Hand-over after the visit to the regional administration's purchasing office.

Its district offices seal loose certificates by hand, and prints come out crooked, smeared or missing. They want a desktop machine that takes a batch of loose A4 sheets, presses one or two official seals on each, and stacks them face up. The framework tender is for 400 identical machines a year. The administration's own technicians will repair them with ordinary hand tools.

What they need:
- Paper: A4, 80 g/m². At least 100 sheets a load, and room for 200 finished sheets.
- Output: 1,000 sheets an hour with two prints on each.
- Prints: a 40 mm round seal and a 50 x 30 mm oblong one, both sizes fixed by regulation. Each is set from the office computer to any place on the sheet, and lands within 2 mm of it. Wet ink must not smear.
- Place: a counter space 450 mm wide and 600 mm deep, with a low screen behind. Loading and emptying are from the front. Clerks must see over the machine, so 320 mm high at most when shut.
- Mass: 22 kg at most, so that one person can move it.
- Security: the seals are legal instruments. Nobody at the counter may touch or take one without a key, yet clerks want to watch the printing.
- Safety: IEC 62368-1, and no finger may reach the pressing parts while they can move.
- Jams: a clerk clears them without tools.
- Connections: 230 V and 80 W in normal running, with the C13 mains cords and USB-B cables that the offices already stock.

The tender ceiling is about 1,900 euros a machine, so we should aim at a factory cost of 900. Price carries most of the score. Processes and suppliers are open.

# The design

**Fitting a sheet's journey into 600 mm**

The depth limit settles the layout. A straight path needs a stack of 297 mm, two nips about 100 mm apart with the seals between them, and an output stack of 297 mm. That is 694 mm, against 600. So I stack the two levels: blanks lie in a drawer at the bottom, the top sheet runs to the rear, turns up through half a circle, and comes forward under the seals onto a tray above the drawer. Both ends are then at the front. The turn flips the sheet, so blanks go in face down and come out face up.

The height limit settles the seals. An office seal with its handle is about 80 mm tall. My own mount puts the print face only 15 mm under its holder, and the machine comes to 275 mm. With handles it would be about 340, over the limit. Each seal therefore needs a new foam die, 7 mm thick, which any stamp maker can expose.

The price settles the construction. Moulded covers at, say, 60,000 euros of tooling would add 50 euros to each of three years' 1,200 machines before any plastic is bought. Laser-cut, folded DC01 needs no tools of its own and also makes a cover worth locking. Two 2 mm side plates, 280 mm apart inside, carry every roller shaft and cross member. The housings and rear cover are 1.2 mm, and the hood is 2 mm because hands lift it.

**One sheet at a time**

The drawer is 212 x 299.4 mm inside, so its walls place the sheet within 1 mm of the drawer's middle. A spring strip on the right runner, bent by 6 mm at 1.4 N/mm, presses the drawer against the left one with about 8 N. Weight and lift spring hold it there with some 27 N x 0.2 = 5.4 N of friction, so the strip can shift it as it slides in. Once it is shut, the two magnets at its front add up to 2 x 13 N x 0.2 = 5.2 N, and the 10.6 N together are more than the strip can overcome. A sprung lift plate presses the stack up to a 36 mm EPDM tyre, and a sprung cork pad, wider than the tyre, holds back the second sheet. Stack and pad together press on the tyre with under 10 N, by estimate. Even at a friction of one that asks 10 N. The pickup motor gives 0.26 N m at the shaft through a 2:1 belt, or 0.26 / 0.018 = 14 N at the tread. A one-way clutch in the hub lets the faster rollers downstream pull the sheet away.

A raised stack would foul the tyre as the drawer moves. Ramps on the acetal runners press the lift plate down onto two magnets on the way out, and small toes free it over the last 5 mm on the way in.

**Through the turn**

The sheet runs in a 2.5 mm gap between stainless guides 0.8 mm thick. The turn, registration and exit shafts are 8 mm, each with two 20 mm tyres. At the first two, one spring presses a pair of acetal rollers on them: 4.2 N/mm x 4.5 mm = 19 N. Under that the shaft sags about 0.17 mm, alike at both tyres.

One 0.42 N m stepper drives turn, registration and exit shafts through belts. After its 2:1 stage I count on 0.33 N m at speed. If a sheet jams, at a friction of 0.8 two nips slip at about 2 x 19 N x 0.8 x 10 mm = 0.30 N m, and the star wheels add 0.01. That is within a tenth of the motor's torque, on a guessed friction, so it isn't shown that the tyres slip before the motor loses steps. A forced jam must show it, or the pinch springs must be softer.

After the seals, a rubber or plastic roller would smear the ink. There I use two stainless star wheels, 0.5 mm thick, under a 1.2 N spring, so in the nip only their points touch the print. The exit guide's lip, which holds the sheet down as a seal lifts, and the next sheet sliding onto the stack can still rub it.

The outer guide and the turn's pinch rollers ride on a rear door. Two thumb screws release it, and it folds down to lay the turn open.

**Two seals, placed separately**

Both seals on one carriage would be cheaper, but their spacing would be fixed. I put two carriages on one 12 mm profile rail, each with its own stepper and belt. The sheet's feed gives the other direction. A head motor holds 0.26 N m / 6.37 mm = 41 N at the belt. I count on 20 N moving, and a head of roughly 0.55 kg at 5 m/s² needs 3 N.

For the stroke, a solenoid is weakest with its gap open and slams shut. A 24 V gear motor with an 8 mm crank gives 16 mm of travel and rests at dead centre without current. The print face starts 14 mm above the pad, so two springs take up the last 2 mm. They press with 24 N at touch and 33 N at the bottom. The greatest torque comes at touch, 24 N x 8 mm x 0.66 = 0.13 N m, against a rated 0.35. Two seals at mid-span, 66 N together, sag the folded platen by 0.05 mm.

Carriages, yokes and holders are milled aluminium, and the guide rods are ground steel in sintered bushes. The mounts are machined ABS. The same carriage, yoke, bracket and holder serve both heads, which keeps the small lots down.

**Locked, but visible**

The hood pivots at the front, locks at the rear and covers both seals. A flap in it lifts for watching, and a 3 mm polycarbonate pane stands behind the flap. The pane's ears sit in slots of the side plates under the hood, and a folded steel rail backs it, high enough to leave the platen in sight. Limiting the motor's current is no substitute: at stall it still pushes 0.55 N m / 8 mm = 69 N at mid-stroke, and far more near dead centre. Opening the hood or pressing stop drops a relay and a transistor in series, and either one cuts the motor supply.

Disc springs at the pivots hold the open hood with about 1.4 N m, against an estimated 1.05 of weight.

**Wiring, building, mending**

The fused C14 inlet, a bought 108 W supply and the control board sit in the right housing, which is why it is the wider one. Live and neutral run in a clipped sleeve, and the side plates, housings, rear panel and rear cover are earthed through masked screw seats. Each head has a five-core ribbon that rolls in a trough above the belts.

The left plate lies flat while platen, shafts and first guides go on. The right plate drops over the shafts with its bearing seats empty, and its bearings follow. Then come base, remaining guides, the bridge with both finished heads, belts, tray, electrics, covers, hood and drawer. Apart from its welded, riveted, soldered, bonded and pressed pieces, it comes apart with screwdrivers, hex keys, spanners and a clip tool.

**Against the brief**

- Width: met, 398 mm of the 450 with the key in and the spare hanging from it, 363 without.
- Depth: met, 530 mm with the end stop right out. That leaves 70 mm for the mains plug.
- Height: met, 275 mm over the screw heads, shut, against 320.
- Mass: about 17 kg by estimate, to be weighed.
- Load: met. From the lowered plate to the end wall's rim is 18 mm, enough for 150 sheets where 100 are asked.
- Finished stack: met, 200 sheets are about 20 mm, and the nip is 35 mm above the tray.
- Output: to be tested. A sheet and its gap take 330 / 250 = 1.3 s, two strokes 1.2 s, and starts and stops perhaps 0.5 s. That makes 1,200 an hour.
- Print anywhere: missed in part. Along the sheet there is no limit, and the two heads together span 220 mm across. Each seal reaches only 165 mm of that, so some jobs mean swapping the mounts between heads, and two prints that both lie over 55 mm to the same side of the middle need a second pass. I see no cheap cure, so I ask the buyer whether this will do.
- Within 2 mm: to be tested. The sheet's play in the drawer uses up to 1 mm, and skew and slip share the other, most of all over the last 54 mm of a sheet, which only the star wheels hold. A drawer loose in its runners would take 0.7 mm more and leave 0.3 mm, too little for a friction feed, which is why the spring strip holds it against one runner. A drawer shut with a sideways push may still stay that 0.7 mm off, held by its magnets, so the test must include this.
- No smearing: to be tested with fresh ink at full speed, under the exit guide and on the stack.
- Key: missed in part. With the jam door shut no hand gets in. Behind the open jam door the bridge's front leg ends 1.4 mm over the feed guide, where a short leg would leave a gap of about 12 mm that leads to the seals. But the screws of hood, rear cover and pane are open to a screwdriver. Those screws must go where only the open hood uncovers them. I still have to work out how the hood is screwed to its raised arms from below, and what holds the rear cover's tail and the pane's foot without a screw outside.
- Fingers and IEC 62368-1: missed in part, the rest to be tested. Alone, the pane would bend about 9 mm under 10 N, with 34 mm behind it. At 10 x 34 / 9 = 38 N it would meet the heads, so the steel rail between the side plates backs it to 15.5 mm below its top edge. Under 100 N the rail bends 100 x 276³ / (48 x 210,000 x 667) = 0.3 mm, and the pane's edge above it about 3 mm, by estimate. The jam door has no switch, and behind it the rollers can turn on a finger, so the stop button must be pressed before it is opened. Since that can be forgotten, a door switch must cut the motor supply as the hood's does. Its place and the way of its leads are still to be worked out: the hood's kind is 6.4 mm thick, and beside the right head motor only 4.9 mm is free.
- Jams: missed in part. The turn is cleared without tools, but the machine must be drawn away from the screen to reach the door. A piece torn off under the seals needs the hood's key. I ask the buyer whether both will do.
- 230 V and 80 W: to be tested. The motor supply can peak at 24 V x 3.5 A = 84 W.
- Cords: met, C14 and USB-B sockets.
- Seal sizes, front loading and watching: met, with dies of 40 mm and 50 x 30 mm, drawer and tray at the front, and the flap before the pane.
- Repair with hand tools: met for what is screwed, clipped or plugged. The joined pieces named above can't be parted that way, so I still have to settle which are stocked as whole spares.
- Cost: not costed. Folded sheet without moulds, one shared rail, common head parts and bought drives serve it.

The hood's friction margin is thin, and I want it checked after some thousand openings.

The model that follows has neither the moved screws nor the door switch yet. Next:

1. Work out and draw both, and try the standard's test finger; release waits for this.
2. Weigh the machine, test print position, smearing, output, power, a forced jam, the hood's friction and the rest of IEC 62368-1, settle which joined pieces are stocked as whole spares, and cost the machine; release waits for this too.
3. Put the questions on print reach and jams to the buyer; release waits for the answers, and after a no for the change it calls for.

design.py (build123d, millimetres) builds the pieces and their assembly, and ends with product, the parts list, where each made piece names the folder of its shop programs. Its other words: bodies: what moves as one, the first standing still; joins: how the copies of a body hold; joints: a tree, each at 0 in the pose drawn; stops: copies that meet at the end of a range; loops: pins that close a linkage; couples: gears, screws, belts and cables; followers: pushed along until they touch; springs: their two ends; cables: drawn only; order: each copy with the way it comes from, and how far; show: about six seconds of the product at work; carries: the load of its use; yearly: how many are made in a year; spec: the ratings, loads, sizes and flows of such a product; turn: leaves its place by turning; drives: what moves each axis; tools: tool points with their payload. Part 1 of 5:

FILE: design.py
"""Desktop paper stamping machine: drawer feed, U-turn paper path, two powered seal heads under a locked hood.

x runs across from the middle of the paper bay, y from the front face to the rear, z up from the desk.
"""

import math

from build123d import *


# ---------------------------------------------------------------- sheet and holes
FOIL, THIN, SKIN, PLATE = 0.8, 1, 1.2, 2  # paper guides, trays, covers, frame; each bends at a radius of its thickness
HOOD_T, STOP_T, GUIDE_T = 2, 2, 1.5  # hood with flap, end stop and side guides, which take a hand's force or a knock
M2, M3, M4 = 2, 3, 4
CLEAR, CLEAR_M4 = 3.4, 4.5
PILOT = 2.3  # for ST2.9 tapping screws
SUNK_HOLE, SUNK_HEAD = 3.8, 5.5  # ISO 7046 M3
CLINCH_HOLE, CLINCH_M4, STUD_HOLE, PEG_HOLE, RIVET_HOLE = 4.2, 5.4, 3, 2.2, 3.2
GROMMET_HOLE, TROUGH_GROMMET, SMALL_GROMMET = 14, 12, 6
PRESS, PLASTIC_PRESS = 0.02, 0.1  # how much smaller a hole is than what is pressed into it
LEAD_IN = 0.4  # chamfers on bores and shaft ends
DRILL_POINT = 0.6  # the depth of a 118 degree point, by radius
SEAM = 0.4  # between the flanges of a folded corner
CLIPS = {3.2: (7, 0.6), 4: (9, 0.7), 7: (14, 0.9)}  # DIN 6799 by groove: outside diameter, thickness
PAN_HEADS = {2: (4, 1.6), 2.9: (5.5, 2.4), 3: (5.6, 2.4), 4: (8, 3.1)}  # ISO 7045 and ISO 7049: diameter, height
NUT, LOCK_NUTS = (7, 3.2), {3: (5.5, 4), 4: (7, 5)}  # ISO 4032 M4 and ISO 10511: across flats, height
END_PLAY = 0.3  # at each E-clip that lies beside a folded sheet
SIDES = (-1, 1)

# ---------------------------------------------------------------- body
FOOT_H, FOOT_SEAT = 8, 2.2
BAY = 140  # from the middle to each side plate
OUTER = {-1: -172, 1: 188}  # the housings' outer faces
MIDDLE = sum(OUTER.values()) / 2
DEPTH, SHOULDER, TOP = 410, 218, 272
WALL = BAY + PLATE  # the side plates' outer faces
FLOOR = FOOT_H + SKIN
FRONT_SCREW_X, FRONT_SCREW_Z = 155, (21, 202)
SKIRT_SCREWS = [(121, 16), (312, 16)]
LIP_Y, LIP_H, LIP_SCREWS = 11, 17, [(76, 209), (245, 209)]
BASE_SCREW_X, BASE_SCREW_Y, FOOT_Y = 151, (50, 365), (24, 215, 390)  # three feet under each side plate
BASE_DOWEL_Y, LOCATING_HOLE = 250, 3.1  # a dowel in each side plate's foot squares the rollers
EARTH_AT = (172, 325)
REAR_Y, REAR_R = 322, 10  # the rear cover's front edge and its rounded back
CHEEK_KNEE, SLOT_Y, SLOT_Z = (333, 144), (366, 382), (115, 101)  # seam and air slot under its cheeks
REAR_SCREW = (149, 359)
RECESS_W, RECESS_Y, RECESS_R = 82, (306, 344), 6  # finger recess, shared by hood and rear cover
CUP_Z, CUP_FRONT, CUP_FLANGE = 260, 297, 11  # its floor, which reaches under the hood's edge
PANEL_Y, PANEL_TOP = DEPTH - SKIN, 137  # rear panel
PANEL_SCREWS, COVER_SCREWS = [(-120, 17), (8, 17), (136, 17)], [(-156, 121), (160, 121)]
INLET_AT, INLET_CUT, USB_AT, USB_PITCH = (164, 53), (27.5, 47.5), (175, 97), 28  # IEC 60320 C14 and USB-B
CONTROL_X, NUT_RELIEF = 156.5, 16  # the right side plate's edge steps back beside the start button's nut
CONTROLS = {"Power": (179.5, 21, 19, 16.5, 0), "Start": (149.5, 25, 22, 17, 11), "Stop": (119.5, 20, 16, 13, 6)}  # z; bezel, barrel, button and its groove
BEZEL_H, CONTROL_THREAD, CONTROL_L, CONTROL_TAB, BUTTON_DEPTH, BUTTON_TRAVEL, PANEL_NUT = 1.5, 14, 26, 6, 4, 2, 3
VENT_AT, VENT_L, VENT_H = (126.5, 91.5), 149, 69
VENT_FIRST, VENT_ROW, VENT_STEP, VENT_SLOT = (-53, -4), (12.8, 6.4), (10.6, -5.6), (10.5, 1.8, 25)
VENT_SLOTS = {-1: (2,), 0: (0, 2, 3, 4), **dict.fromkeys((1, 2, 3, 4), range(5)), 5: range(4), 6: (1, 2)}
VENT_TAB, VENT_HOOK, VENT_CLIP_Y, VENT_CLIP = (-69, -60), 4, 65, 6
VENT_STUD, STUD_FLANGE = (30, -24), 1  # earths the vent door

# ---------------------------------------------------------------- hood, flap and lock
HOOD_Y, HOOD_END, HOOD_SKIRT, SKIRT_RAKE = 144, 320.5, 219, 1.2
HOOD_KNEE, HOOD_CHIN, HOOD_NOTCH = 236, (155, 220.5), 254
PIVOT, PIVOT_D = (162, 240), 8
PIVOT_FLANGE, PIVOT_JOURNAL, PIVOT_BORE, PIVOT_WASHER = (18, 1), PIVOT_D - 0.08, 4.2, (16, 1.2)
DISC, DISC_FITTED = (16, 8.2, 0.6), 0.75  # DIN 2093 B 16, 1.05 high when free
PIVOT_BUSH_L = PIVOT_FLANGE[1] + PLATE + 2 * DISC_FITTED  # two discs press each arm with 370 N: 1.4 N m of friction against the hood's 1.05
HOOD_SCREW_X, HOOD_SCREW_Y = 129, (186, 290)
ARM_X, ARM_EDGE = WALL + PIVOT_FLANGE[1], 236  # hood arms: inner face and lower edge
FLAP_HALF, FLAP_REAR_HALF, FLAP_Y, FLAP_EDGE, FLAP_GAP = 134.5, 113, 182, 191, 0.8
HINGE_X, HINGE_L, HINGE_W, HINGE_T, KNUCKLE, RIVET_PITCH = 63, 40, 30, 1, 5, (27, 20)
HOOD_OPEN, FLAP_OPEN = 98, 159
LOCK_AT, LOCK_D, LOCK_FLAT, LOCK_L, CAM_L, CAM_W = (300, 242), 19, 16, 16, 30, 16
LOCK_HEAD, PLUG_D, KEY_IN, BLADE, BOW = 2.5, 13, 15, (7.5, 2), (7, 32, 22, 4)  # the key's bow: from, to, width, thickness
KEY_HOLE_AT, KEY_SLOT, RING_D, RING_WIRE, RING_ASIDE = 27, (12, 4), 25, 1.4, 8.5
SWITCH_AT, SWITCH_PITCH, SWITCH_T, LEVER_AT, LEVER_RISE = (264, 190), 9.5, 6.4, (-8.6, 7.6), 0.8  # hood switch, inside the right housing
SWITCH_TABS, SWITCH_TAB_END = {"common": -8, "normally open": 0.8, "normally closed": 8}, -9.3
STRIKER_Y, STRIKER_SLOT = (266, 276), (262, 284)  # the right hood arm reaches the switch through the housing's top
PANE_T, PANE_Z, PANE_SLOT_Z, PANE_PLAY, PANE_SCREW = 3, (162, 267.5), 224, 0.2, (100, 18)  # guard pane behind the flap
PANE_RAIL_Z, PANE_RAIL_D = (224, 252), 12  # its screws' heads stay under the hood's arms

# ---------------------------------------------------------------- output tray
PAPER_W, PAPER_L, STACK = 210, 297, 10  # ISO 216 A4, 100 sheets
CROSS_Z = (70.5, 120)
TONGUE_Z = CROSS_Z[1]  # the end stop's tongue lies under the tray, so that each sheet steps down onto it
TRAY_Z, TRAY_Y, TRAY_RIM = TONGUE_Z + STOP_T + THIN, 11, 135.5
TRAY_SCREWS = [(90, 130), (190, 130)]  # behind the side guides
STOP_Y, STOP_HALF, STOP_TOP, TONGUE_HALF, TONGUE_TIP, TONGUE_END = -97, 134.5, 176, 100, 62, 95
TONGUE_STUDS, TONGUE_SLIDE = [(-50, 65), (50, 65)], 40
GUIDE_X, GUIDE_Y, GUIDE_L, GUIDE_H, GUIDE_R = 107, 105, 154, 42, 10  # the open hood's flap swings clear over them
GUIDE_SCREW_X, GUIDE_SCREW_PITCH = 128, 80
WALL_Y = 221
SHEETS_Y = -87

# ---------------------------------------------------------------- belts (GT2, 6 wide) and motors (NEMA 17)
BELT_PITCH, BELT_W, BELT_BACK, BELT_LAND, BELT_TOOTH = 2, 6, 0.38, 0.25, 0.7
SMALL, LARGE = 20, 40  # pulley teeth
MOTOR_BELT, TURN_BELT, EXIT_BELT, HEAD_BELT = 79, 79, 120, 220  # belt teeth
PULLEY_X, PULLEY_L, PULLEY_HUB, PULLEY_MID, SET_SCREW_L = 147, 16, 7, 11.5, 4
PULLEY_FLANGE, PULLEY_HUBS = {SMALL: 16, LARGE: 28}, {SMALL: (16, M3), LARGE: (18, M4)}  # hub diameter and set screw
MOTOR_S, MOTOR_PITCH, MOTOR_PILOT, MOTOR_SHAFT, MOTOR_THREAD, MOTOR_SLIDE = 42.3, 31, 22, 5, 4.5, 3
FEED_MOTOR_L, MOTOR_L = 40, 34


def pitch_radius(teeth):
    return teeth * BELT_PITCH / (2 * math.pi)


def belt_span(belt, first, second):
    """The distance between two pulleys that a belt of so many teeth sets."""
    free = (belt - (first + second) / 2) * BELT_PITCH
    return (free + math.sqrt(free**2 - 8 * (pitch_radius(second) - pitch_radius(first)) ** 2)) / 4


# ---------------------------------------------------------------- paper path
PATH_Z, REG_Y, SEAL_Y = 158, 330, 276
TYRE_D, TYRE_L, TYRE_X, TYRE_STRETCH = 20, 22, 40, 0.5
SHAFT_D, SHAFT_END, SHAFT_STUB, FLAT_DEPTH = 8, 164, 147, 0.5
BEARING_D, BEARING_W, BEARING_FLANGE = 16, 5, 1.1  # F688ZZ
BEARING_SEAT, CLIP_X = BEARING_D - 0.01, WALL + BEARING_FLANGE + END_PLAY
AXES_R = belt_span(TURN_BELT, SMALL, SMALL) / math.sqrt(2)
PATH_R = AXES_R + TYRE_D / 2
TURN_Z = PATH_Z - PATH_R
INNER_R, OUTER_R = PATH_R - 0.7, PATH_R + 1.8  # the faces of the curved guides
WINDOW_X, WINDOW_ANGLE, WINDOW_L = (26, 72), 10, 9
LOWER_ARC, LEAD_IN_L = (-70, -52), 46  # the lower guide's two flats touch the turn at these angles, up from the rear
DOOR_ARC, DOOR_LEADS = (-30, 48), (18, 12)  # the outer guide's arc, and the flats before and after it
FEED_KNEE, FEED_MOUTH, FEED_SLOPE = 343, 357, 15  # each guide begins outside the end of the one before
PLATEN_HALF, PLATEN_PAD, PAD_TOP = 23, 2, PATH_Z - 2
PICK_D, PICK_L, PICK_HUB_D, PICK_HUB_L, CLUTCH_D, CLUTCH_L = 36, 28, 28, 34, 12, 12  # HF0812-KF-R clutch, knurled
HUB_FLANGE_D, HUB_BORE = 32, SHAFT_D + 0.1
SHAFTS = {
    "pickup": (299, 62),
    "turn": (REG_Y + AXES_R, TURN_Z),
    "feed": (REG_Y, PATH_Z - TYRE_D / 2),
    "exit": (REG_Y - belt_span(EXIT_BELT, SMALL, SMALL), PATH_Z - TYRE_D / 2),
}
PICK_Y, PICK_Z = SHAFTS["pickup"]
EXIT_Y = SHAFTS["exit"][0]
MOTOR_SPAN = belt_span(MOTOR_BELT, SMALL, LARGE)
MOTOR_AT = {-1: (PICK_Y, PICK_Z + MOTOR_SPAN), 1: (SHAFTS["turn"][0] - MOTOR_SPAN, TURN_Z)}  # pickup motor left, feed motor right
PINCH_D, PINCH_L, AXLE_D, AXLE_PLAY, PINCH_LIFT, PINCH_DROP = 16, 20, 5, 0.08, 1.5, 1
STAR_T, STAR_POINTS, STAR_ROOT, STAR_TIP, STAR_BORE = 0.5, 24, 13, 0.2, 8.1  # only their points touch the wet print
STAR_HUB_D, STAR_SEAT = 11, 8
BEAM_Z, BEAM_W, BEAM_SCREWS = 22, 24, [(-5, 13), (5, 13)]  # from the nip
FORK_L, FORK_W, FORK_Z, FORK_SCREW_X, FORK_CHEEK = 59.5, 16, 3, 16, 6
FORK_SLOT = (PINCH_D - AXLE_D + AXLE_PLAY) / 2 - PINCH_DROP, (PINCH_D + AXLE_D - AXLE_PLAY) / 2 + PINCH_LIFT  # shut at both ends: the axle is captive
FORK_RELIEF, FORK_RELIEF_TOP, FORK_POCKET = 6, FORK_SLOT[1] + 0.3, 6.5
FORK_PILOT_DEPTH = BEAM_Z - FORK_RELIEF_TOP + 0.5  # through, into the relief
AXLE_CLIP = TYRE_X + PINCH_L / 2 + 0.25
EYE_X, EYE_Y, EYE_H, EYE_PEG = 63, -6, 15, 7  # reflective sensors; at the nips they look past the bright shafts
DRAWER_EYE, EYE_WINDOW = (86, 254, 62), 16  # 4.8 to 7.2 over the paper; it sees none through the window in the lift plate

# ---------------------------------------------------------------- jam door
DOOR_Y, DOOR_HALF, DOOR_Z, DOOR_FLANGE = REG_Y + PATH_R + BEAM_Z, 120, (28, 158), 10  # DOOR_Y: its inner face, which carries the turn nip's fork
DOOR_PIVOT, DOOR_HOLE, DOOR_LUG, DOOR_OPEN = (399, 36), 4.2, (BAY - 0.5, 42), 104.6  # open, its edge lies on the desk
DOOR_CHEEK_Z, DOOR_CHEEK_TOP, DOOR_EAR_Z, DOOR_SCREW, DOOR_TAB = (46, 136), 157, 140, (131, 148), (17, 20)
DOOR_GAP, SILL_Z, DOOR_CLEAR_Z = 4, 26, 164  # the opening in the rear panel and rear cover

# ---------------------------------------------------------------- drawer and separation pad
DRAWER_FACE = (6, 69.5)
PULL_Z, PULL_SLOT = 55, (70, 18)  # takes three fingers
DRAWER_HALF, DRAWER_Z, DRAWER_LIP, DRAWER_REACH, DRAWER_END = 107, 10.5, 50, 134.3, 302.6  # 212 x 299.4 inside, for ISO 216 A4
END_WALL_TOP, LIP_LEAD = 40.5, (3, 10)  # the top sheet passes 2.5 over the end wall
HOOK_Y, HOOK_Z = (278, 288), 44.5  # the ends of its walls keep the lift plate's ears below the runners' ramps
MAGNET, MAGNET_Z, MAGNET_SINK, MAGNET_SCREW, MAGNET_PILOT = (10, 3), 56, 6, 12, 10.5
RUNNER_W, RUNNER_Z, RUNNER_GROOVE, GROOVE_FLARE, RUNNER_R = 10, (22.8, 61), (5, 2), (12, 2), 3.5
RUNNER_Y, RAMP_TOP, RAMP_ENDS = (SKIN + MAGNET[1], 288, 297.5, 304.5), 46, (39, 259.6)  # front, end of its top, of its pocket and of its heel
RUNNER_NECK, TOE_Z, TOE_TIP, TOE_ANGLE = 53, 14, (286.2, 20), 30  # the toe lifts the plate 3 mm off its magnets in the last 5 mm
RUNNER_SCREWS, MAGNET_IN = [(47, 40), (235, 40), (298, 19.5)], MAGNET[0] / 2 + 0.2
STRIP_Y, STRIP_Z, STRIP_SCREWS = (70, 92, 152, 160, 168), (36, 44), [(76, 40), (86, 40)]  # the drawer's spring, over the path of the lift plate's ears
RUNNER_GROOVE_Z, GROOVE_END = DRAWER_LIP - THIN + RUNNER_GROOVE[1] / 2, HOOK_Y[1] + 2
LIFT_AT, LIFT_TOP, LIFT_HALF, LIFT_ENDS, LIFT_EAR = (14, 16.5), 6.5, 105, (-6, 287), (268, 280, 137)
LIFT_SPRING_AT, CORK, CORK_Y, STACK_Y = 262, (34, 16, 1), 278, -10
LATCHES, LATCH_POST = [(-60, 286), (60, 286)], 8  # two magnets keep the lift plate down while the drawer is out
PIN_D, PIN_HOLE = 4, 4.1
SEAT_D, SEAT_H, SEAT_STUB, SEAT_PLAY = 25, 3.5, 6, 0.3
LIFT_REACH = Vector(PICK_Y - LIFT_AT[0], PICK_Z - LIFT_AT[1])
LIFT_ANGLE = math.degrees(math.atan2(LIFT_REACH.Y, LIFT_REACH.X) - math.asin((LIFT_TOP + CORK[2] + STACK + PICK_D / 2) / LIFT_REACH.length))
PAD_ANGLE, PAD_W, PAD_T, PAD_ENDS = 30, 36, 1.5, (-4.5, 11)
DAM_FOOT, DAM_CREST = (302, 42), (-5.2, 0.2)  # a ramp of 55 degrees leads the sheet over the cork's edge
PAD_PIVOT, PAD_ARM_Z, PAD_ARM_END = (323, 49), (37, 53), 328  # the pivot lies close under the sheet, so that the tyre cannot wedge the pad
PAD_SPRING_Y, PAD_SEAT_Z, PAD_NUT_Z, PAD_POCKET, PAD_SWING = 312, 40, 14.2, 9, 8.5
PAD_BRACKET_HALF, PAD_BRACKET_Y, PAD_SCREWS = PAD_W / 2 + 0.5 + PLATE, (305, 336), [(-9, 328), (9, 328)]
PAD_EAR_W, PAD_EAR_R = 9, 4  # the bracket's ears stay under the sheet

# ---------------------------------------------------------------- seal heads
HEAD_X, HEAD_END, HEAD_APART = {-1: -52, 1: 60}, 110, 55
DECK_Z, DECK_Y, DECK_LEG, DECK_APRON = 200, (308, 406.5), 18, 38  # the apron ends 1.4 over the feed guide, and shuts the seals off from the open jam door
RAIL_Y, RAIL_L, RAIL_PITCH, RAIL_HOLES, RAIL_SEAT = 326, 270, 25, 11, 3.5  # miniature profile rail 12
BLOCK_H, BLOCK_PITCH, BLOCK_THREAD = 13, (15, 20), 3.5
HEAD_MOTOR_X, HEAD_BELT_Y = 114, {-1: 366, 1: 386}
IDLER_X = belt_span(HEAD_BELT, SMALL, SMALL) - HEAD_MOTOR_X
IDLER_SPACER, IDLER_W = 3, 9
HEAD_BELT_Z = DECK_Z + IDLER_SPACER + IDLER_W / 2
CARRIAGE_Z = DECK_Z + BLOCK_H
HEAD_HALF, BOSS_HALF, BOSS_H, TAIL_END, TAIL_T = 26, 8, 16, 78, 5
ROD_X, ROD_D, ROD_PLAY, ROD_Z, ROD_L, BUSH_D = 18, 6, 0.04, 188, 65, 10  # the bushes are r7 in H7
ROD_THREAD = 8
CRANK_Z, THROW, CRANK_D, CRANK_L, CRANK_Y, CRANK_SCREW = 240, 8, 25, 14, 16.5, 7.5
DOWEL_D, ROLLER_D, ROLLER_W = 3, 10, 4  # bearing 623
YOKE_Y, YOKE_Z, YOKE_POCKET, YOKE_SOCKET = (-7, 9, 16), (239, 247, 257), 5, 6
YOKE_HALF, YOKE_SLOT = HEAD_HALF - 1, (2 * THROW + ROLLER_D + 1.1, ROLLER_D + 0.1)
YOKE_LOW, YOKE_HIGH, YOKE_SLOT_Z = YOKE_Z[0] - YOKE_Z[1], YOKE_Z[2] - YOKE_Z[1], CRANK_Z + THROW - YOKE_Z[1]
GEAR_Y, GEAR_OFFSET, GEAR_RING, GEAR_SHAFT, GEAR_THREAD, GEAR_L = 38, 7, 31, 6, 3.5, 55  # 37 mm gear motor
BRACKET_SCREW = (18, 26)
FLAG_X, FLAG_Z, FLAG_DEPTH, HOME_FLAG = -19, 252, 7.5, (22.5, 71)
GEAR_Z = CRANK_Z - CARRIAGE_Z - TAIL_T  # above the motor bracket's foot
GATE_Z = FLAG_Z - CARRIAGE_Z - TAIL_T
LEAD_HOLE = (FLAG_X + 4.5, GEAR_Z - 9)
GATE_SCREW, GATE_FOOT = 7, 4  # slotted sensors
CLAMP_X, CLAMP_W, CLAMP_PITCH, CLAMP_Y, CLAMP_Z, CLAMP_T = 13, 14, 7, 72, 213.5, 4
HOLDER_Z, HOLDER_H, HOLDER_Y, HOLDER_SINK, OVERTRAVEL = 185, 14, (-14, 10), (9.5, 5.5), 3
SPRING_CLIP_Z = 210.3
STEM_D, STEM_L, STEM_PLAY, STEM_LEAD = 12, 12, 0.1, 0.8
SEAL_H, SEAL_RIM, DIE_T, DIE_PROUD, DIE_R, ROUND_SEAL, OBLONG_SEAL = 15, 1.5, 7, 2, 3, 40, (50, 30)  # flash foam is sold 7 thick
CLOCK_AT, CLOCK_OUT, CLOCK_DEPTH = (9.5, -9), 3, 4  # a dowel in the holder keeps the print upright

# ---------------------------------------------------------------- the heads' ribbon cables
RIBBON_W, RIBBON_T, CORE_D = 5, 0.9, 1
TROUGH_Y, TROUGH_Z, TROUGH_W, TROUGH_H, TROUGH_CLIP_X = 395, 230, 22, 9, (35, 90)
GRIP, GRIP_PITCH, GRIP_SQUEEZE, GRIP_X = (8, 18, 3), 11, 0.2, -5  # a clamp at each end of each loop; GRIP_X: from its head's middle
FIXED_GRIP_X = {side: side * HEAD_APART / 2 + GRIP_X for side in SIDES}  # under the middle of each head's travel
BRACKET_H, BOOM_ROOT, BOOM_HALF = GEAR_Z + 18, -14, 5  # the motor bracket's boom reaches back over the trough
BOOM_Z, LOOP_SPARE = CARRIAGE_Z + TAIL_T + BRACKET_H, 5  # LOOP_SPARE: from a clamp to its loop, at the end of the travel
CAN_R, TIE_Y, TIE = 17.25, 362, (3.6, 1)  # a cable tie holds the top sensor's lead on the gear motor's can

# coil springs: wire, outside diameter, active coils, free length, fitted length
SPRINGS = {
    "seal": (0.8, 8.5, 4, 16.5, SPRING_CLIP_Z - HOLDER_Z - HOLDER_H),
    "pinch": (0.8, 6, 7, 16, BEAM_Z - (PINCH_D + AXLE_D - AXLE_PLAY) / 2),
    "star": (0.4, 6, 7, 17, BEAM_Z - (PINCH_D + AXLE_D - AXLE_PLAY) / 2),
    "pad": (0.5, 6.5, 9, 31.5, PAD_SEAT_Z - PAD_NUT_Z - LOCK_NUTS[M4][1]),
    "lift": (1.1, 28, 2.5, 47, LIFT_AT[1] + LIFT_TOP - DRAWER_Z - 2 * THIN + (LIFT_SPRING_AT - 14) * math.sin(math.radians(LIFT_ANGLE))),
}

# ---------------------------------------------------------------- electrics
SUPPLY_AT, SUPPLY_SIZE, SUPPLY_PITCH, SUPPLY_THREAD, SUPPLY_STEP = (124.5, 64.5), (129, 97, 30), (105, 77), 2.5, 17
TERMINALS, TERMINAL_PITCH, TERMINAL_H = ("live", "neutral", "earth", "minus", "spare minus", "spare plus", "plus"), 9.5, 17
INLET_L, INLET_TAB, INLET_PINS, USB_L, TERMINAL_T = 24, 8, {"live": (-7, -15.5), "neutral": (7, -15.5), "earth": (0, -11.5)}, 22, 0.75
BOARD_AT, BOARD_SIZE, BOARD_PITCH, BOARD_T, BOARD_X = (130, 159), (160, 76), (150, 66), 1.6, BAY + 10
BOARD_HOLE, POWER_PIN_HOLE = 3.2, 1.7
JST = {"PH": (2, 3.9, 4.5, 6, 8, 2), "XH": (2.5, 4.9, 5.8, 7, 10, 3), "VH": (3.96, 3.9, 8.5, 11, 14, 10)}  # pitch, length beyond the pins, width, height bare and plugged, amperes
CONNECTORS = {**{ways: ("XH", ways) for ways in (2, 3, 4, 5)}, **{f"PH {ways}": ("PH", ways) for ways in (2, 3, 4)}, "power": ("VH", 2)}  # series and ways
SOCKETS = {  # on the board, from its middle, and their connectors; only sockets of one pin-out take the same plug
    "stop": (-62, 31, 2), "hood": (-51, 31, "PH 2"), "left head": (-35, 31, 5), "right head": (-16, 31, 5),
    "left home": (1, 31, 3), "right home": (15, 31, 3), "feed eye": (29, 31, 3), "exit eye": (43, 31, 3),
    "supply": (-61, -30, "power"), "start": (-47, -31, "PH 3"), "usb": (-32, -31, "PH 4"), "drawer eye": (-17, -31, 3),
    "feed motor": (2, -31, 4), "pickup motor": (21, -31, 4), "left motor": (40, -31, 4), "right motor": (59, -31, 4),
}
GROMMETS = {"low": (272, 112), "middle": (352, 171), "rear": (TROUGH_Y, 222), "exit": (EXIT_Y, 191)}  # in the right side plate
DECK_GROMMET, CLIP_EYE, CLIP_BORE, PLATEN_CLIP_Y = (58, 349), 4.5, 6.4, 264
LOOM_X, LOOM_Z, LOOM_CLIP_Y, RISER_CLIP_Z = WALL + CLIP_EYE, 127, (250, 323), 142  # clips lead the head motors' leads under the exit belt, and up behind it
SENSOR_CLIP = (297, 181)  # keeps the home and feed sensors' leads above that belt
MAINS_CORE, SLEEVE_D, SLEEVE_Y, SLEEVE_Z = 2.2, 6, (212, 340), 29  # live and neutral lie in a sleeve, in two P-clips on the right side plate
P_CLIP_Y, P_CLIP_T, P_CLIP_HOLE, RECEPTACLE_L = (220, 318), 1.2, 11, 12
P_CLIP_STUDS, SLEEVE_X = [(y, SLEEVE_Z + P_CLIP_HOLE) for y in P_CLIP_Y], WALL + P_CLIP_T + SLEEVE_D / 2

UP, DOWN, REAR, FRONT, RIGHT, LEFT = (0, 0, 1), (0, 0, -1), (0, 1, 0), (0, -1, 0), (1, 0, 0), (-1, 0, 0)
STANDING, HANGING, CORNER = (Align.CENTER, Align.CENTER, Align.MIN), (Align.CENTER, Align.CENTER, Align.MAX), (Align.MIN, Align.MIN)


# ================================================================ helpers
def seat(point, way=UP, across=None):
    """A place at point, with z along way and x along across."""
    return Plane(point, x_dir=across, z_dir=way).location


def on_sides(points, x=BAY, sides=SIDES):
    """Places (y, z) on the side faces at x, looking outward."""
    return [seat((side * x, y, z), (side, 0, 0)) for side in sides for y, z in points]


def grid(pitch, centre=(0, 0)):
    return [(centre[0] + a * pitch[0] / 2, centre[1] + b * pitch[1] / 2) for a in SIDES for b in SIDES]


def span(u0, u1, v0, v1, radius=0):
    """A rectangle between these limits."""
    with BuildSketch() as face:
        with Locations(((u0 + u1) / 2, (v0 + v1) / 2)):
            Rectangle(abs(u1 - u0), abs(v1 - v0))
        if radius:
            fillet(face.vertices(), radius)
    return face.sketch


def outline(*corners):
    """A polygon through (u, v) or (u, v, radius)."""
    points = [c[:2] for c in corners]
    turning = sum(a[0] * b[1] - a[1] * b[0] for a, b in zip(points, points[1:] + points[:1]))
    with BuildSketch() as face:
        Polygon(*(points if turning > 0 else points[::-1]), align=None)
        for u, v, radius in (c for c in corners if len(c) > 2):
            fillet(face.vertices().sort_by_distance((u, v, 0))[0], radius)
    return face.sketch


def folded(points, t):
    """The section of a strip of thickness t that lies to the left of points, bent at each corner."""
    points = [Vector(p) for p in points]
    ways = [(b - a).normalized() for a, b in zip(points, points[1:])]
    near, far = [], []
    for point, before, after in zip(points, ways[:1] + ways, ways + ways[-1:]):
        mitre, turn = Vector(-before.Y - after.Y, before.X + after.X) / (1 + before.dot(after)), before.cross(after).Z
        radii = [(), ()] if abs(turn) < 1e-6 else [(2 * t,), (t,)] if turn > 0 else [(t,), (2 * t,)]
        near.append((point.X, point.Y, *radii[0]))
        far.append((point.X + mitre.X * t, point.Y + mitre.Y * t, *radii[1]))
    return outline(*near, *far[::-1])


def flange(start, end, back, up, height, t, corner=0):
    """A leg folded square to a sheet. Their outer faces meet from start to end; the sheet lies toward back, from 2 t on. Height 0 gives the bend alone."""
    run = Vector(end) - Vector(start)
    with BuildPart() as leg:
        with BuildSketch(Plane(start, x_dir=back, z_dir=Vector(back).cross(Vector(up)))):
            with Locations((2 * t, 2 * t)):
                Circle(2 * t)
                Circle(t, mode=Mode.SUBTRACT)
            Rectangle(2 * t, 2 * t, align=CORNER, mode=Mode.INTERSECT)
            if height:
                add(span(0, t, 2 * t, height))
        extrude(amount=run.length, dir=run.normalized())
        if corner:
            fillet(leg.edges().filter_by(Axis((0, 0, 0), back)).group_by(Axis((0, 0, 0), up))[-1], corner)
    return leg.part


def end_tabs(start, end, up, height, t, half=BAY):
    """The two tabs by which a cross member is screwed to the side plates; start and end are (y, z)."""
    return [flange((side * half, *start), (side * half, *end), (-side, 0, 0), up, height, t, corner=2) for side in SIDES]


def turned(*profile):
    """The solid of a profile (radius, z) about the z axis."""
    with BuildPart() as solid:
        with BuildSketch(Plane.XZ):
            add(outline(*profile))
        revolve(axis=Axis.Z)
    return solid.part


def ring(outside, bore, z0, z1):
    with BuildPart() as tube:
        with BuildSketch(Plane.XY.offset(z0)):
            Circle(outside / 2)
            if bore:
                Circle(bore / 2, mode=Mode.SUBTRACT)
        extrude(amount=z1 - z0)
    return tube.part


def drilled(d, depth):
    """A blind hole down from z = 0, with the drill's point."""
    return turned((0, 0), (d / 2, 0), (d / 2, -depth), (0, -depth - d / 2 * DRILL_POINT))


def groove(clip, face, way):
    """The groove (diameter, from, to) of an E-clip that bears on face and lies toward way."""
    return (clip, *sorted((face, face + way * (CLIPS[clip][1] + 0.05))))


def along_pad(u, n=0):
    """(y, z) at u along the separation pad and n off it, from where it touches the pickup tyre."""
    point = Vector(u, n - PICK_D / 2).rotate(Axis.Z, PAD_ANGLE)
    return PICK_Y + point.X, PICK_Z + point.Y


def across(angle):
    """The direction at an angle from the rear toward the top."""
    return (0, math.cos(math.radians(angle)), math.sin(math.radians(angle)))


def on_turn(angle, along=0, out=0):
    """(y, z) from where a flat touches the turn's outer face at an angle: along the sheet's way, and outward."""
    point = Vector(OUTER_R + out, along).rotate(Axis.Z, angle)
    return REG_Y + point.X, TURN_Z + point.Y


# ---------------------------------------------------------------- what the side plates carry
NIPS = {
    "turn": Location((0, REG_Y + PATH_R, TURN_Z), (-90, 0, 0)),
    "feed": Location((0, REG_Y, PATH_Z)),
    "exit": Location((0, EXIT_Y, PATH_Z)),
}
TAB_Y = (SEAL_Y + PLATEN_HALF + 2, 316)  # the curved guides end, and are screwed, just behind the platen
EXIT_GUIDE_Y, EXIT_GUIDE_Z = 203, TURN_Z + OUTER_R
PANE_Y, PANE_SCREWS = EXIT_Y - BEAM_W / 2, [(side * PANE_SCREW[0], PATH_Z + PANE_SCREW[1]) for side in SIDES]  # its rear face lies on the exit nip's beam
TAB_SCREWS = {  # tapping screws
    "inner guide": [(sum(TAB_Y) / 2, TURN_Z + INNER_R - 9), (REG_Y - 6, TURN_Z - INNER_R + 9)],
    "lower guide": [on_turn(LOWER_ARC[0], along, 9) for along in (-8, -20)],
    "feed guide": [(sum(TAB_Y) / 2, EXIT_GUIDE_Z + 9), (sum(TAB_Y) / 2, EXIT_GUIDE_Z + 18)],
    "exit guide": [(EXIT_GUIDE_Y + 7, EXIT_GUIDE_Z + 9), (EXIT_GUIDE_Y + 7, EXIT_GUIDE_Z + 18)],
    "exit wall": [(WALL_Y + 10, 118), (WALL_Y + 10, 131)],
    "crosspiece": [(12, 82), (12, 104)],
    "pane rail": [(PANE_Y + 9, PANE_RAIL_Z[0] + 7), (PANE_Y + 17, PANE_RAIL_Z[0] + 7)],
    "trough": [(TROUGH_Y + side * 4.5, TROUGH_Z + 9) for side in SIDES],
    **{f"{name} beam": [tuple((NIPS[name] * Pos(0, *p)).position)[1:] for p in BEAM_SCREWS] for name in ("feed", "exit")},
}
DOOR_GUIDE_SCREWS = [on_turn(DOOR_ARC[0], -9.5, 8), on_turn(DOOR_ARC[1], 4, 6)]
FRAME_SCREWS = {  # M3
    "platen": [(SEAL_Y - 11, 143), (SEAL_Y + 11, 143)],
    "bridge": [(y, DECK_Z - 12) for y in (324, 360, 396)],
}
EYE_BRACKET_SCREWS = [(DRAWER_EYE[1] + side * 5, DRAWER_EYE[2] + 10) for side in SIDES]
SWITCH_SCREWS = [(SWITCH_AT[0] + side * SWITCH_PITCH / 2, SWITCH_AT[1]) for side in SIDES]
RIVETS = [p for side in SIDES for p in grid(RIVET_PITCH, (side * HINGE_X, FLAP_Y))]
GEAR_SCREWS = [(GEAR_OFFSET + GEAR_RING / 2 * math.cos(math.radians(a)), GEAR_RING / 2 * math.sin(math.radians(a))) for a in (60, 120, 240, 300)]
GUIDE_SCREWS = [(side * GUIDE_SCREW_X, GUIDE_Y + end * GUIDE_SCREW_PITCH / 2) for side in SIDES for end in SIDES]
HOME_X = HEAD_END - HOME_FLAG[0]
CARRIAGE_HOLES = {
    "block": grid(BLOCK_PITCH, (0, RAIL_Y - SEAL_Y)),
    "tapped": [(side * BRACKET_SCREW[0], BRACKET_SCREW[1]) for side in SIDES] + [(side * CLAMP_X + way * CLAMP_PITCH / 2, CLAMP_Y) for side in SIDES for way in SIDES],
    "flag": [(side * HOME_FLAG[0], HOME_FLAG[1]) for side in SIDES],
    "bush": [(side * ROD_X, 0) for side in SIDES],
}

# plain round bars: diameter, from, to, E-clip grooves
SHAFT_GROOVES = [groove(7, side * CLIP_X, side) for side in SIDES]
HUB_CLIP = PICK_HUB_L / 2 + 0.2
BARS = {
    "long shaft": (SHAFT_D, -SHAFT_END, SHAFT_END, SHAFT_GROOVES),
    "short shaft": (SHAFT_D, -SHAFT_STUB, SHAFT_END, SHAFT_GROOVES + [groove(7, side * HUB_CLIP, side) for side in SIDES]),
    "pinch axle": (AXLE_D - AXLE_PLAY, -AXLE_CLIP - 3, AXLE_CLIP + 3, [groove(4, side * AXLE_CLIP, side) for side in SIDES]),
    "lift rod": (PIN_D, -DRAWER_HALF - 3, DRAWER_HALF + 3, [groove(3.2, side * (DRAWER_HALF + END_PLAY), side) for side in SIDES]),
    "door rod": (PIN_D, -WALL - 3, WALL + 3, [groove(3.2, side * (WALL + END_PLAY), side) for side in SIDES]),
    "pad pin": (PIN_D, -PAD_BRACKET_HALF - 3, PAD_BRACKET_HALF + 3, [groove(3.2, side * (PAD_BRACKET_HALF + END_PLAY), side) for side in SIDES]),
    "seal rod": (ROD_D - ROD_PLAY, 0, ROD_L, [groove(4, HOLDER_Z + HOLDER_SINK[1] - ROD_Z, -1), groove(4, SPRING_CLIP_Z - ROD_Z, 1)]),
}


# ================================================================ frame
def make_base():
    """Floor pan under the whole machine."""
    left, right, rear = OUTER[-1] + SKIN, OUTER[1] - SKIN, PANEL_Y - THIN
    with BuildPart() as base:
        with BuildSketch(Plane.XY.offset(FOOT_H)):
            add(span(left + 2 * SKIN, right - 2 * SKIN, SKIN + SEAM, rear - 2 * SKIN))
            add(span(-45, 45, -10, 16, 6), mode=Mode.SUBTRACT)  # behind the notch in the drawer's front
            add(span(-100, 100, 45, 270, 12), mode=Mode.SUBTRACT)
            with Locations(*[(side * BASE_SCREW_X, y) for side in SIDES for y in BASE_SCREW_Y + FOOT_Y], *PAD_SCREWS):
                Circle(CLEAR / 2, mode=Mode.SUBTRACT)
            with Locations((0, PAD_SPRING_Y)):
                Circle(CLEAR_M4 / 2, mode=Mode.SUBTRACT)
            with Locations(EARTH_AT):
                Circle(M4 / 2, mode=Mode.SUBTRACT)
            with Locations(*[(side * BASE_SCREW_X, BASE_DOWEL_Y) for side in SIDES]):
                Circle(LOCATING_HOLE / 2, mode=Mode.SUBTRACT)
        extrude(amount=SKIN)
        for side, x in ((-1, left), (1, right)):
            add(flange((x, 6, FOOT_H), (x, rear - 5, FOOT_H), (-side, 0, 0), UP, 16, SKIN, corner=2))
            with Locations(*on_sides(SKIRT_SCREWS, abs(x), [side])):
                Hole(CLINCH_HOLE / 2, SKIN)
        add(flange((left + 5, rear, FOOT_H), (right - 5, rear, FOOT_H), FRONT, UP, 16, SKIN, corner=2))
        with Locations(*[seat((x, rear, z), REAR) for x, z in PANEL_SCREWS]):
            Hole(PILOT / 2, SKIN)
    return base.part


def cover_nuts(side):
    """The clinch nuts behind a side plate's tabs: for the housing, the rear cover and the jam door."""
    return [
        *[seat((side * FRONT_SCREW_X, SKIN + PLATE, z), REAR) for z in FRONT_SCREW_Z],
        seat((side * REAR_SCREW[0], REAR_SCREW[1], TOP - SKIN - PLATE), DOWN),
        seat((side * DOOR_SCREW[0], DOOR_Y - PLATE, DOOR_SCREW[1]), FRONT),
    ]


def side_plate(side):
    """Carries all shafts and cross members; its ear carries the hood."""
    bend, x, out = 2 * PLATE, side * BAY, (side, 0, 0)
    nose, rear, roof, rim = SKIN + bend, PANEL_Y - 2.5, TOP - SKIN, SHOULDER - 2 * SKIN
    low, high = FRONT_SCREW_Z
    tab_low, tab_high = (DOOR_SCREW[1] + way * DOOR_TAB[1] / 2 for way in SIDES)
    with BuildPart() as plate:
        with BuildSketch(Plane.YZ.offset(x)):
            add(outline(
                (nose, FLOOR + bend), (rear, FLOOR + bend), (rear, roof - bend, 8), (REAR_Y + 4, roof - bend, 3), (REAR_Y + 4, PIVOT[1] + 9, 2),
                (PIVOT[0] - 14, PIVOT[1] + 9, 12), (PIVOT[0] - 5, rim, 2), (nose, rim), (nose, high - 9), (SKIN + SEAM, high - 9), (SKIN + SEAM, low + 9), (nose, low + 9),
            ))
            add(span(PANE_Y - PANE_T - PANE_PLAY, PANE_Y + PANE_PLAY, PANE_SLOT_Z, TOP), mode=Mode.SUBTRACT)  # for the guard pane
            add(span(DOOR_Y - bend - 1, DEPTH, tab_low - PLATE, tab_high + PLATE), mode=Mode.SUBTRACT)  # relieves the jam door's tab
            add(span(DOOR_Y - bend - 1, DOOR_Y - bend, tab_low, tab_high))
            with Locations(DOOR_PIVOT):
                Circle(PIN_HOLE / 2, mode=Mode.SUBTRACT)
            with Locations(*SHAFTS.values()):
                Circle(BEARING_SEAT / 2, mode=Mode.SUBTRACT)  # N7, for F688ZZ
            with Locations(*[p for points in (*TAB_SCREWS.values(), *FRAME_SCREWS.values(), RUNNER_SCREWS, LIP_SCREWS) for p in points]):
                Circle(CLEAR / 2, mode=Mode.SUBTRACT)
            with Locations(*TRAY_SCREWS):
                Circle(M3 / 2, mode=Mode.SUBTRACT)
            with Locations(PIVOT):
                Circle(CLINCH_M4 / 2, mode=Mode.SUBTRACT)
            with Locations(MOTOR_AT[side]):  # NEMA 17, in slots to tension its belt
                SlotCenterToCenter(MOTOR_SLIDE, MOTOR_PILOT + 0.4, rotation=90 * (side < 0), mode=Mode.SUBTRACT)
                with GridLocations(MOTOR_PITCH, MOTOR_PITCH, 2, 2):
                    SlotCenterToCenter(MOTOR_SLIDE, CLEAR, rotation=90 * (side < 0), mode=Mode.SUBTRACT)
            if side > 0:
                add(span(0, nose, *(CONTROLS["Start"][0] + way * NUT_RELIEF / 2 for way in SIDES)), mode=Mode.SUBTRACT)
                for points, d in ((GROMMETS.values(), GROMMET_HOLE), (grid(BOARD_PITCH, BOARD_AT), CLINCH_HOLE), (EYE_BRACKET_SCREWS, CLEAR), (SWITCH_SCREWS, M2), (P_CLIP_STUDS, M4)):
                    with Locations(*points):
                        Circle(d / 2, mode=Mode.SUBTRACT)
            add(span(35, 205, 68, 112, 8) if side < 0 else span(88, 162, 68, 112, 8), mode=Mode.SUBTRACT)  # air passes under the tray
        extrude(amount=side * PLATE)
        add(flange((x, 8, FLOOR), (x, rear - 5, FLOOR), UP, out, 18, PLATE, corner=3))
        add(flange((x, REAR_SCREW[1] - 15, roof), (x, REAR_SCREW[1] + 15, roof), DOWN, out, 16, PLATE, corner=3))
        for z in FRONT_SCREW_Z:
            add(flange((x, SKIN, z - 7), (x, SKIN, z + 7), REAR, out, 22, PLATE, corner=3))
        add(flange((side * WALL, DOOR_Y, tab_low), (side * WALL, DOOR_Y, tab_high), FRONT, (-side, 0, 0), DOOR_TAB[0], PLATE, corner=3))
        with Locations(*[seat((side * BASE_SCREW_X, y, FLOOR), DOWN) for y in BASE_SCREW_Y + FOOT_Y]):
            Hole(M3 / 2, PLATE)
        with Locations(seat((side * BASE_SCREW_X, BASE_DOWEL_Y, FLOOR), DOWN)):
            Hole((DOWEL_D - PRESS) / 2, PLATE)
        with Locations(*cover_nuts(side)):
            Hole(CLINCH_HOLE / 2, PLATE)
        if side > 0:
            with Locations(*[seat((x, *p), LEFT) for p in grid(SUPPLY_PITCH, SUPPLY_AT)]):
                CounterSinkHole(CLEAR / 2, SUNK_HEAD / 2, PLATE, 90)
    return plate.part


def make_left_plate():
    return side_plate(-1)


def make_right_plate():
    return side_plate(1)


def make_platen():
    """The channel that the seals press on."""
    top, y0, y1 = PAD_TOP - PLATEN_PAD, SEAL_Y - PLATEN_HALF, SEAL_Y + PLATEN_HALF
    with BuildPart() as platen:
        with BuildSketch(Plane.YZ):
            add(folded([(y1, top - 16), (y1, top), (y0, top), (y0, top - 16)], PLATE))
        extrude(amount=BAY - 2 * PLATE, both=True)
        add(end_tabs((y0 + 5, top), (y1 - 5, top), DOWN, 17, PLATE))
        with Locations(*on_sides(FRAME_SCREWS["platen"])):
            Hole(M3 / 2, PLATE)
    return platen.part


def make_platen_pad():
    with BuildPart() as pad:
        with BuildSketch():
            RectangleRounded(2 * (BAY - 2 * PLATE), 2 * PLATEN_HALF - 2, 2)
        extrude(amount=PLATEN_PAD)
    return pad.part


def make_bridge():
    """Carries the rail, both head motors and their idlers."""
    front, rear = DECK_Y
    with BuildPart() as bridge:
        with BuildSketch(Plane.XY.offset(DECK_Z - PLATE)):
            add(span(2 * PLATE - BAY, BAY - 2 * PLATE, front + 2 * PLATE, rear))
            with Locations((0, RAIL_Y)), GridLocations(RAIL_PITCH, 1, RAIL_HOLES, 1):
                Circle(M3 / 2, mode=Mode.SUBTRACT)
            for side in SIDES:
                with Locations((side * HEAD_MOTOR_X, HEAD_BELT_Y[side])):  # NEMA 17, in slots to tension its belt
                    SlotCenterToCenter(MOTOR_SLIDE, MOTOR_PILOT + 0.4, mode=Mode.SUBTRACT)
                    with GridLocations(MOTOR_PITCH, MOTOR_PITCH, 2, 2):
                        SlotCenterToCenter(MOTOR_SLIDE, CLEAR, mode=Mode.SUBTRACT)
                gate_y = SEAL_Y + HOME_FLAG[1]
                for point, d in (
                    ((-side * IDLER_X, HEAD_BELT_Y[side]), CLEAR),
                    ((side * (HOME_X - GATE_SCREW), gate_y), M3),
                    ((side * HOME_X, gate_y), PEG_HOLE),
                    ((side * DECK_GROMMET[0], DECK_GROMMET[1]), GROMMET_HOLE),
                ):
                    with Locations(point):
                        Circle(d / 2, mode=Mode.SUBTRACT)
        extrude(amount=PLATE)
        add(flange((2 * PLATE + 1 - BAY, front, DECK_Z), (BAY - 2 * PLATE - 1, front, DECK_Z), REAR, DOWN, DECK_APRON, PLATE, corner=2))
        add(end_tabs((front + 8, DECK_Z), (rear - 2, DECK_Z), DOWN, DECK_LEG, PLATE))
        with Locations(*on_sides(FRAME_SCREWS["bridge"])):
            Hole(M3 / 2, PLATE)
    return bridge.part


def make_cable_trough():
    """Both heads' ribbons roll in it, above the belts, and bend away from each other."""
    y0, y1, top = TROUGH_Y - TROUGH_W / 2, TROUGH_Y + TROUGH_W / 2, TROUGH_Z + TROUGH_H
    with BuildPart() as trough:
        with BuildSketch(Plane.YZ):
            add(folded([(y0, top), (y0, TROUGH_Z), (y1, TROUGH_Z), (y1, top)], THIN))
        extrude(amount=BAY - 2 * THIN, both=True)
        add(end_tabs((y0 + 2.5, TROUGH_Z), (y1 - 2.5, TROUGH_Z), UP, 15, THIN))
        with Locations(*on_sides(TAB_SCREWS["trough"]), *[(x, TROUGH_Y + way * GRIP_PITCH / 2, TROUGH_Z + THIN) for x in FIXED_GRIP_X.values() for way in SIDES]):
            Hole(PILOT / 2, THIN)
        with Locations((GRIP_X, TROUGH_Y, TROUGH_Z + THIN)):
            Hole(TROUGH_GROMMET / 2, THIN)
    return trough.part


def make_ribbon_clamp():
    """The ribbon runs along x."""
    with BuildPart() as clamp:
        with BuildSketch():
            RectangleRounded(*GRIP[:2], 1.5)
            with GridLocations(1, GRIP_PITCH, 1, 2):
                Circle(CLEAR / 2, mode=Mode.SUBTRACT)
        extrude(amount=GRIP[2])
        Box(GRIP[0], RIBBON_W + 0.2, RIBBON_T - GRIP_SQUEEZE, align=STANDING, mode=Mode.SUBTRACT)
    return clamp.part


def make_rear_panel():
    """Frames the jam door, and takes the mains inlet and the USB socket."""
    left, right = OUTER[-1] + SKIN, OUTER[1] - SKIN
    with BuildPart() as panel:
        with BuildSketch(Plane.XZ.offset(-PANEL_Y)):
            add(span(left + 2 * THIN, right - 2 * THIN, FOOT_H, PANEL_TOP))
            add(span(-DOOR_HALF - DOOR_GAP, DOOR_HALF + DOOR_GAP, SILL_Z, DOOR_CLEAR_Z, 2), mode=Mode.SUBTRACT)
            with Locations(INLET_AT):
                RectangleRounded(*INLET_CUT, 1, mode=Mode.SUBTRACT)  # IEC 60320 C14, snap-in
            with Locations(USB_AT):
                RectangleRounded(12, 13, 1, mode=Mode.SUBTRACT)  # USB-B
                with GridLocations(1, USB_PITCH, 1, 2):
                    Circle(CLEAR / 2, mode=Mode.SUBTRACT)
            for points, d in ((PANEL_SCREWS, CLEAR), (COVER_SCREWS, PILOT)):
                with Locations(*points):
                    Circle(d / 2, mode=Mode.SUBTRACT)
        extrude(amount=THIN)
        for side, x in ((-1, left), (1, right)):
            add(flange((x, PANEL_Y, SLOT_Z[1] - 8), (x, PANEL_Y, PANEL_TOP - 2), (-side, 0, 0), FRONT, PANEL_Y - SLOT_Y[0] + 8, THIN, corner=3))
    return panel.part

# ================================================================ covers
def housing(side):
    """Side cover: wall, front, top, and a lip that lies behind the side plate."""
    bend, x, inward = 2 * SKIN, OUTER[side], (-side, 0, 0)
    flat, end = x - side * bend, REAR_Y - SEAM
    with BuildPart() as cover:
        with BuildSketch(Plane.YZ.offset(x)):
            add(outline(
                (bend, FOOT_H), (DEPTH, FOOT_H, 2), (DEPTH, SLOT_Z[1], 1), (SLOT_Y[1], SLOT_Z[1]), (SLOT_Y[0] - 2 * SEAM, SLOT_Z[0]),
                (CHEEK_KNEE[0] - SEAM, CHEEK_KNEE[1] - SEAM), (end, SHOULDER - bend), (bend, SHOULDER - bend),
            ))
            if side > 0:
                with Locations(VENT_AT):
                    add(span(-60, 57, 3 - VENT_H / 2, VENT_H / 2 - 2, 3), mode=Mode.SUBTRACT)
                    with Locations((VENT_CLIP_Y, 0)):
                        Rectangle(VENT_CLIP, VENT_CLIP, mode=Mode.SUBTRACT)
                    for way in SIDES:  # for the vent door's hooks
                        add(span(VENT_TAB[0] - 0.2, VENT_TAB[1] + VENT_HOOK + 0.3, way * (VENT_H / 2 + 0.6), way * (VENT_H / 2 + 2.2)), mode=Mode.SUBTRACT)
        extrude(amount=-side * SKIN)
        add(flange((x, 0, FOOT_H), (x, 0, SHOULDER - bend - SEAM), REAR, inward, 0, SKIN))
        with BuildSketch(Plane.XZ):
            add(span(flat, side * BAY, FOOT_H, SHOULDER - SKIN - SEAM))
            if side > 0:
                for z, _, barrel, *_ in CONTROLS.values():
                    with Locations((CONTROL_X, z)):
                        Circle(barrel / 2 + 0.1, mode=Mode.SUBTRACT)
        extrude(amount=-SKIN)
        add(flange((x, bend + SEAM, SHOULDER), (x, end, SHOULDER), DOWN, inward, 0, SKIN))
        with BuildSketch(Plane.XY.offset(SHOULDER)):
            root = side * (WALL + bend)
            add(outline((flat, 0), (flat, end), (root, end), (root, LIP_Y - 2), (side * BAY, LIP_Y - 2), (side * BAY, 0)))
            if side > 0:  # the lock's cam turns down through here
                add(span(x - LOCK_L - 6, x - LOCK_L + 3, LOCK_AT[0] - 16, end + 5, 2), mode=Mode.SUBTRACT)
        extrude(amount=-SKIN)
        add(flange((side * WALL, LIP_Y, SHOULDER), (side * WALL, end - 2, SHOULDER), (side, 0, 0), DOWN, LIP_H, SKIN, corner=2))
        if side > 0:  # for the hood arm's striker
            with BuildSketch(Plane.XY.offset(SHOULDER)):
                add(span(BAY - 2, ARM_X + PLATE + 2, *STRIKER_SLOT, 1))
            extrude(amount=-LIP_H, mode=Mode.SUBTRACT)
        with Locations(*on_sides(LIP_SCREWS, WALL + SKIN, [side])):
            Hole(CLINCH_HOLE / 2, SKIN)
        with Locations(*on_sides(SKIRT_SCREWS, abs(x), [side]), *[seat((side * FRONT_SCREW_X, 0, z), FRONT) for z in FRONT_SCREW_Z]):
            CounterSinkHole(SUNK_HOLE / 2, SUNK_HEAD / 2, SKIN, 90)
    return cover.part


def make_left_housing():
    return housing(-1)


def make_right_housing():
    return housing(1)


def make_vent_door():
    """Hooks into the housing at the front and is clipped at the rear. Its origin is the middle of its inner face."""
    with BuildPart() as door:
        with BuildSketch():
            RectangleRounded(VENT_L, VENT_H, 5)
            with Locations(*[Vector(VENT_FIRST) + Vector(VENT_ROW) * row + Vector(VENT_STEP) * step for row, steps in VENT_SLOTS.items() for step in steps]):
                SlotOverall(*VENT_SLOT, mode=Mode.SUBTRACT)
            with Locations((VENT_CLIP_Y, 0)):
                Rectangle(VENT_CLIP, VENT_CLIP, mode=Mode.SUBTRACT)
        extrude(amount=THIN)
        for way in SIDES:
            edge = way * (VENT_H / 2 + 2 * THIN)
            add(flange((VENT_TAB[0], edge, THIN), (VENT_TAB[1], edge, THIN), (0, -way, 0), DOWN, 7, THIN))
            with BuildSketch(Plane.XZ.offset(-edge)):
                add(span(VENT_TAB[0] - VENT_HOOK, VENT_TAB[0], -SKIN - 0.2, THIN - 7))
            extrude(amount=way * THIN)
    return door.part


def make_rear_cover():
    """Top, rounded back and two cheeks; the lock's cam catches under its front flange."""
    bend, crown, round_out = 2 * SKIN, DEPTH - REAR_R - SKIN, REAR_R + SKIN
    left, right = OUTER[-1] + bend, OUTER[1] - bend
    recess = {side: MIDDLE + side * RECESS_W / 2 for side in SIDES}
    with BuildPart() as cover:
        with BuildSketch(Plane.XY.offset(TOP)):
            add(span(left, right, REAR_Y + bend, crown))
            add(span(recess[-1], recess[1], *RECESS_Y, RECESS_R), mode=Mode.SUBTRACT)
        extrude(amount=-SKIN)
        with BuildSketch(Plane.YZ.offset(MIDDLE)):
            with Locations((crown, TOP - round_out)):
                Circle(round_out)
                Circle(REAR_R, mode=Mode.SUBTRACT)
                Rectangle(round_out, round_out, align=CORNER, mode=Mode.INTERSECT)
            add(span(DEPTH - SKIN, DEPTH, SLOT_Z[0], TOP - round_out))
        extrude(amount=(right - left) / 2 + SKIN - SEAM, both=True)
        with Locations((0, DEPTH, DOOR_CLEAR_Z)):  # for the jam door
            Box(2 * BAY, 2 * SKIN, DOOR_CLEAR_Z, align=HANGING, mode=Mode.SUBTRACT)
        for side, x in OUTER.items():
            add(flange((recess[side] + side * (THIN + SEAM), REAR_Y, TOP), (x - side * (bend + 1.2), REAR_Y, TOP), REAR, DOWN, 11.5, SKIN))
            add(flange((x, REAR_Y + bend + SEAM, TOP), (x, crown - 1.5, TOP), (-side, 0, 0), DOWN, 0, SKIN))
            with BuildSketch(Plane.YZ.offset(x)):
                add(outline((REAR_Y, TOP), (REAR_Y, SHOULDER), CHEEK_KNEE, (SLOT_Y[0], SLOT_Z[0]), (DEPTH, SLOT_Z[0], 1), (DEPTH, TOP, round_out)))
                add(span(REAR_Y, DEPTH, TOP - bend, TOP), mode=Mode.SUBTRACT)
            extrude(amount=-side * SKIN)
        with BuildSketch(Plane.XZ.offset(-REAR_Y)):  # the lock's catch
            add(span(right - 1.2, right - 32, TOP - 11.5, LOCK_AT[1] + CAM_W / 2 + 1))
        extrude(amount=-SKIN)
        with Locations(*[(side * REAR_SCREW[0], REAR_SCREW[1], TOP) for side in SIDES]):
            CounterSinkHole(SUNK_HOLE / 2, SUNK_HEAD / 2, SKIN, 90)
        with Locations(*[seat((x, DEPTH, z), REAR) for x, z in COVER_SCREWS]):
            Hole(CLEAR / 2, SKIN)
    return cover.part


def make_recess_cup():
    """Floor and walls of the finger recess, spot-welded under the rear cover; it shuts the heads off from above."""
    bend, roof, rear = 2 * THIN, TOP - SKIN, RECESS_Y[1] + THIN
    left, right = (MIDDLE + side * (RECESS_W / 2 + THIN) for side in SIDES)
    low_wall, first, last = roof - bend - CUP_Z, CUP_FRONT + bend + SEAM, rear - bend - SEAM
    with BuildPart() as cup:
        with BuildSketch(Plane.XY.offset(CUP_Z)):
            add(span(left + bend, right - bend, CUP_FRONT + bend, rear - bend))
        extrude(amount=THIN)
        for y, back, height in ((CUP_FRONT, REAR, low_wall), (rear, FRONT, low_wall + bend - 0.2)):
            add(flange((left + bend + SEAM, y, CUP_Z), (right - bend - SEAM, y, CUP_Z), back, UP, height, THIN))
        for side, x in zip(SIDES, (left, right)):
            add(flange((x, first, CUP_Z), (x, last, CUP_Z), (-side, 0, 0), UP, low_wall, THIN))
            add(flange((x - side * THIN, REAR_Y + 4, roof), (x - side * THIN, last, roof), DOWN, (side, 0, 0), CUP_FLANGE, THIN, corner=2))
    return cup.part


def pane_outline():
    (low, high), half = PANE_Z, BAY - 1.5
    edge = [(half, low, 3), (half, PANE_SLOT_Z - 2, 10), (WALL, PANE_SLOT_Z + 6, 3), (WALL, high, 2)]
    return outline(*edge, *[(-x, z, r) for x, z, r in edge[::-1]])


def make_guard_pane():
    """Shuts the seals off behind the flap. Its ears stand in slots of the side plates, and the locked hood keeps it there."""
    with BuildPart() as pane:
        with BuildSketch(Plane.XZ.offset(-PANE_Y)):
            add(pane_outline())
            with Locations(*PANE_SCREWS):
                Circle(CLEAR / 2, mode=Mode.SUBTRACT)
        extrude(amount=PANE_T)
    return pane.part


def make_pane_rail():
    """Backs the guard pane, so that no push on it reaches the heads."""
    (low, high), rear = PANE_RAIL_Z, PANE_Y + PANE_RAIL_D
    with BuildPart() as rail:
        with BuildSketch(Plane.YZ):
            add(folded([(rear, high), (PANE_Y, high), (PANE_Y, low), (rear, low)], THIN))
        extrude(amount=BAY - 2 * THIN, both=True)
        add(end_tabs((PANE_Y, low + 2.5), (PANE_Y, high - 2.5), REAR, 22, THIN))
        with Locations(*on_sides(TAB_SCREWS["pane rail"])):
            Hole(PILOT / 2, THIN)
    return rail.part


def knuckle_notches():
    with BuildSketch() as notches:
        with Locations(*[(side * HINGE_X, FLAP_Y) for side in SIDES]):
            Rectangle(HINGE_L + 1, KNUCKLE + 0.6)
    return notches.sketch
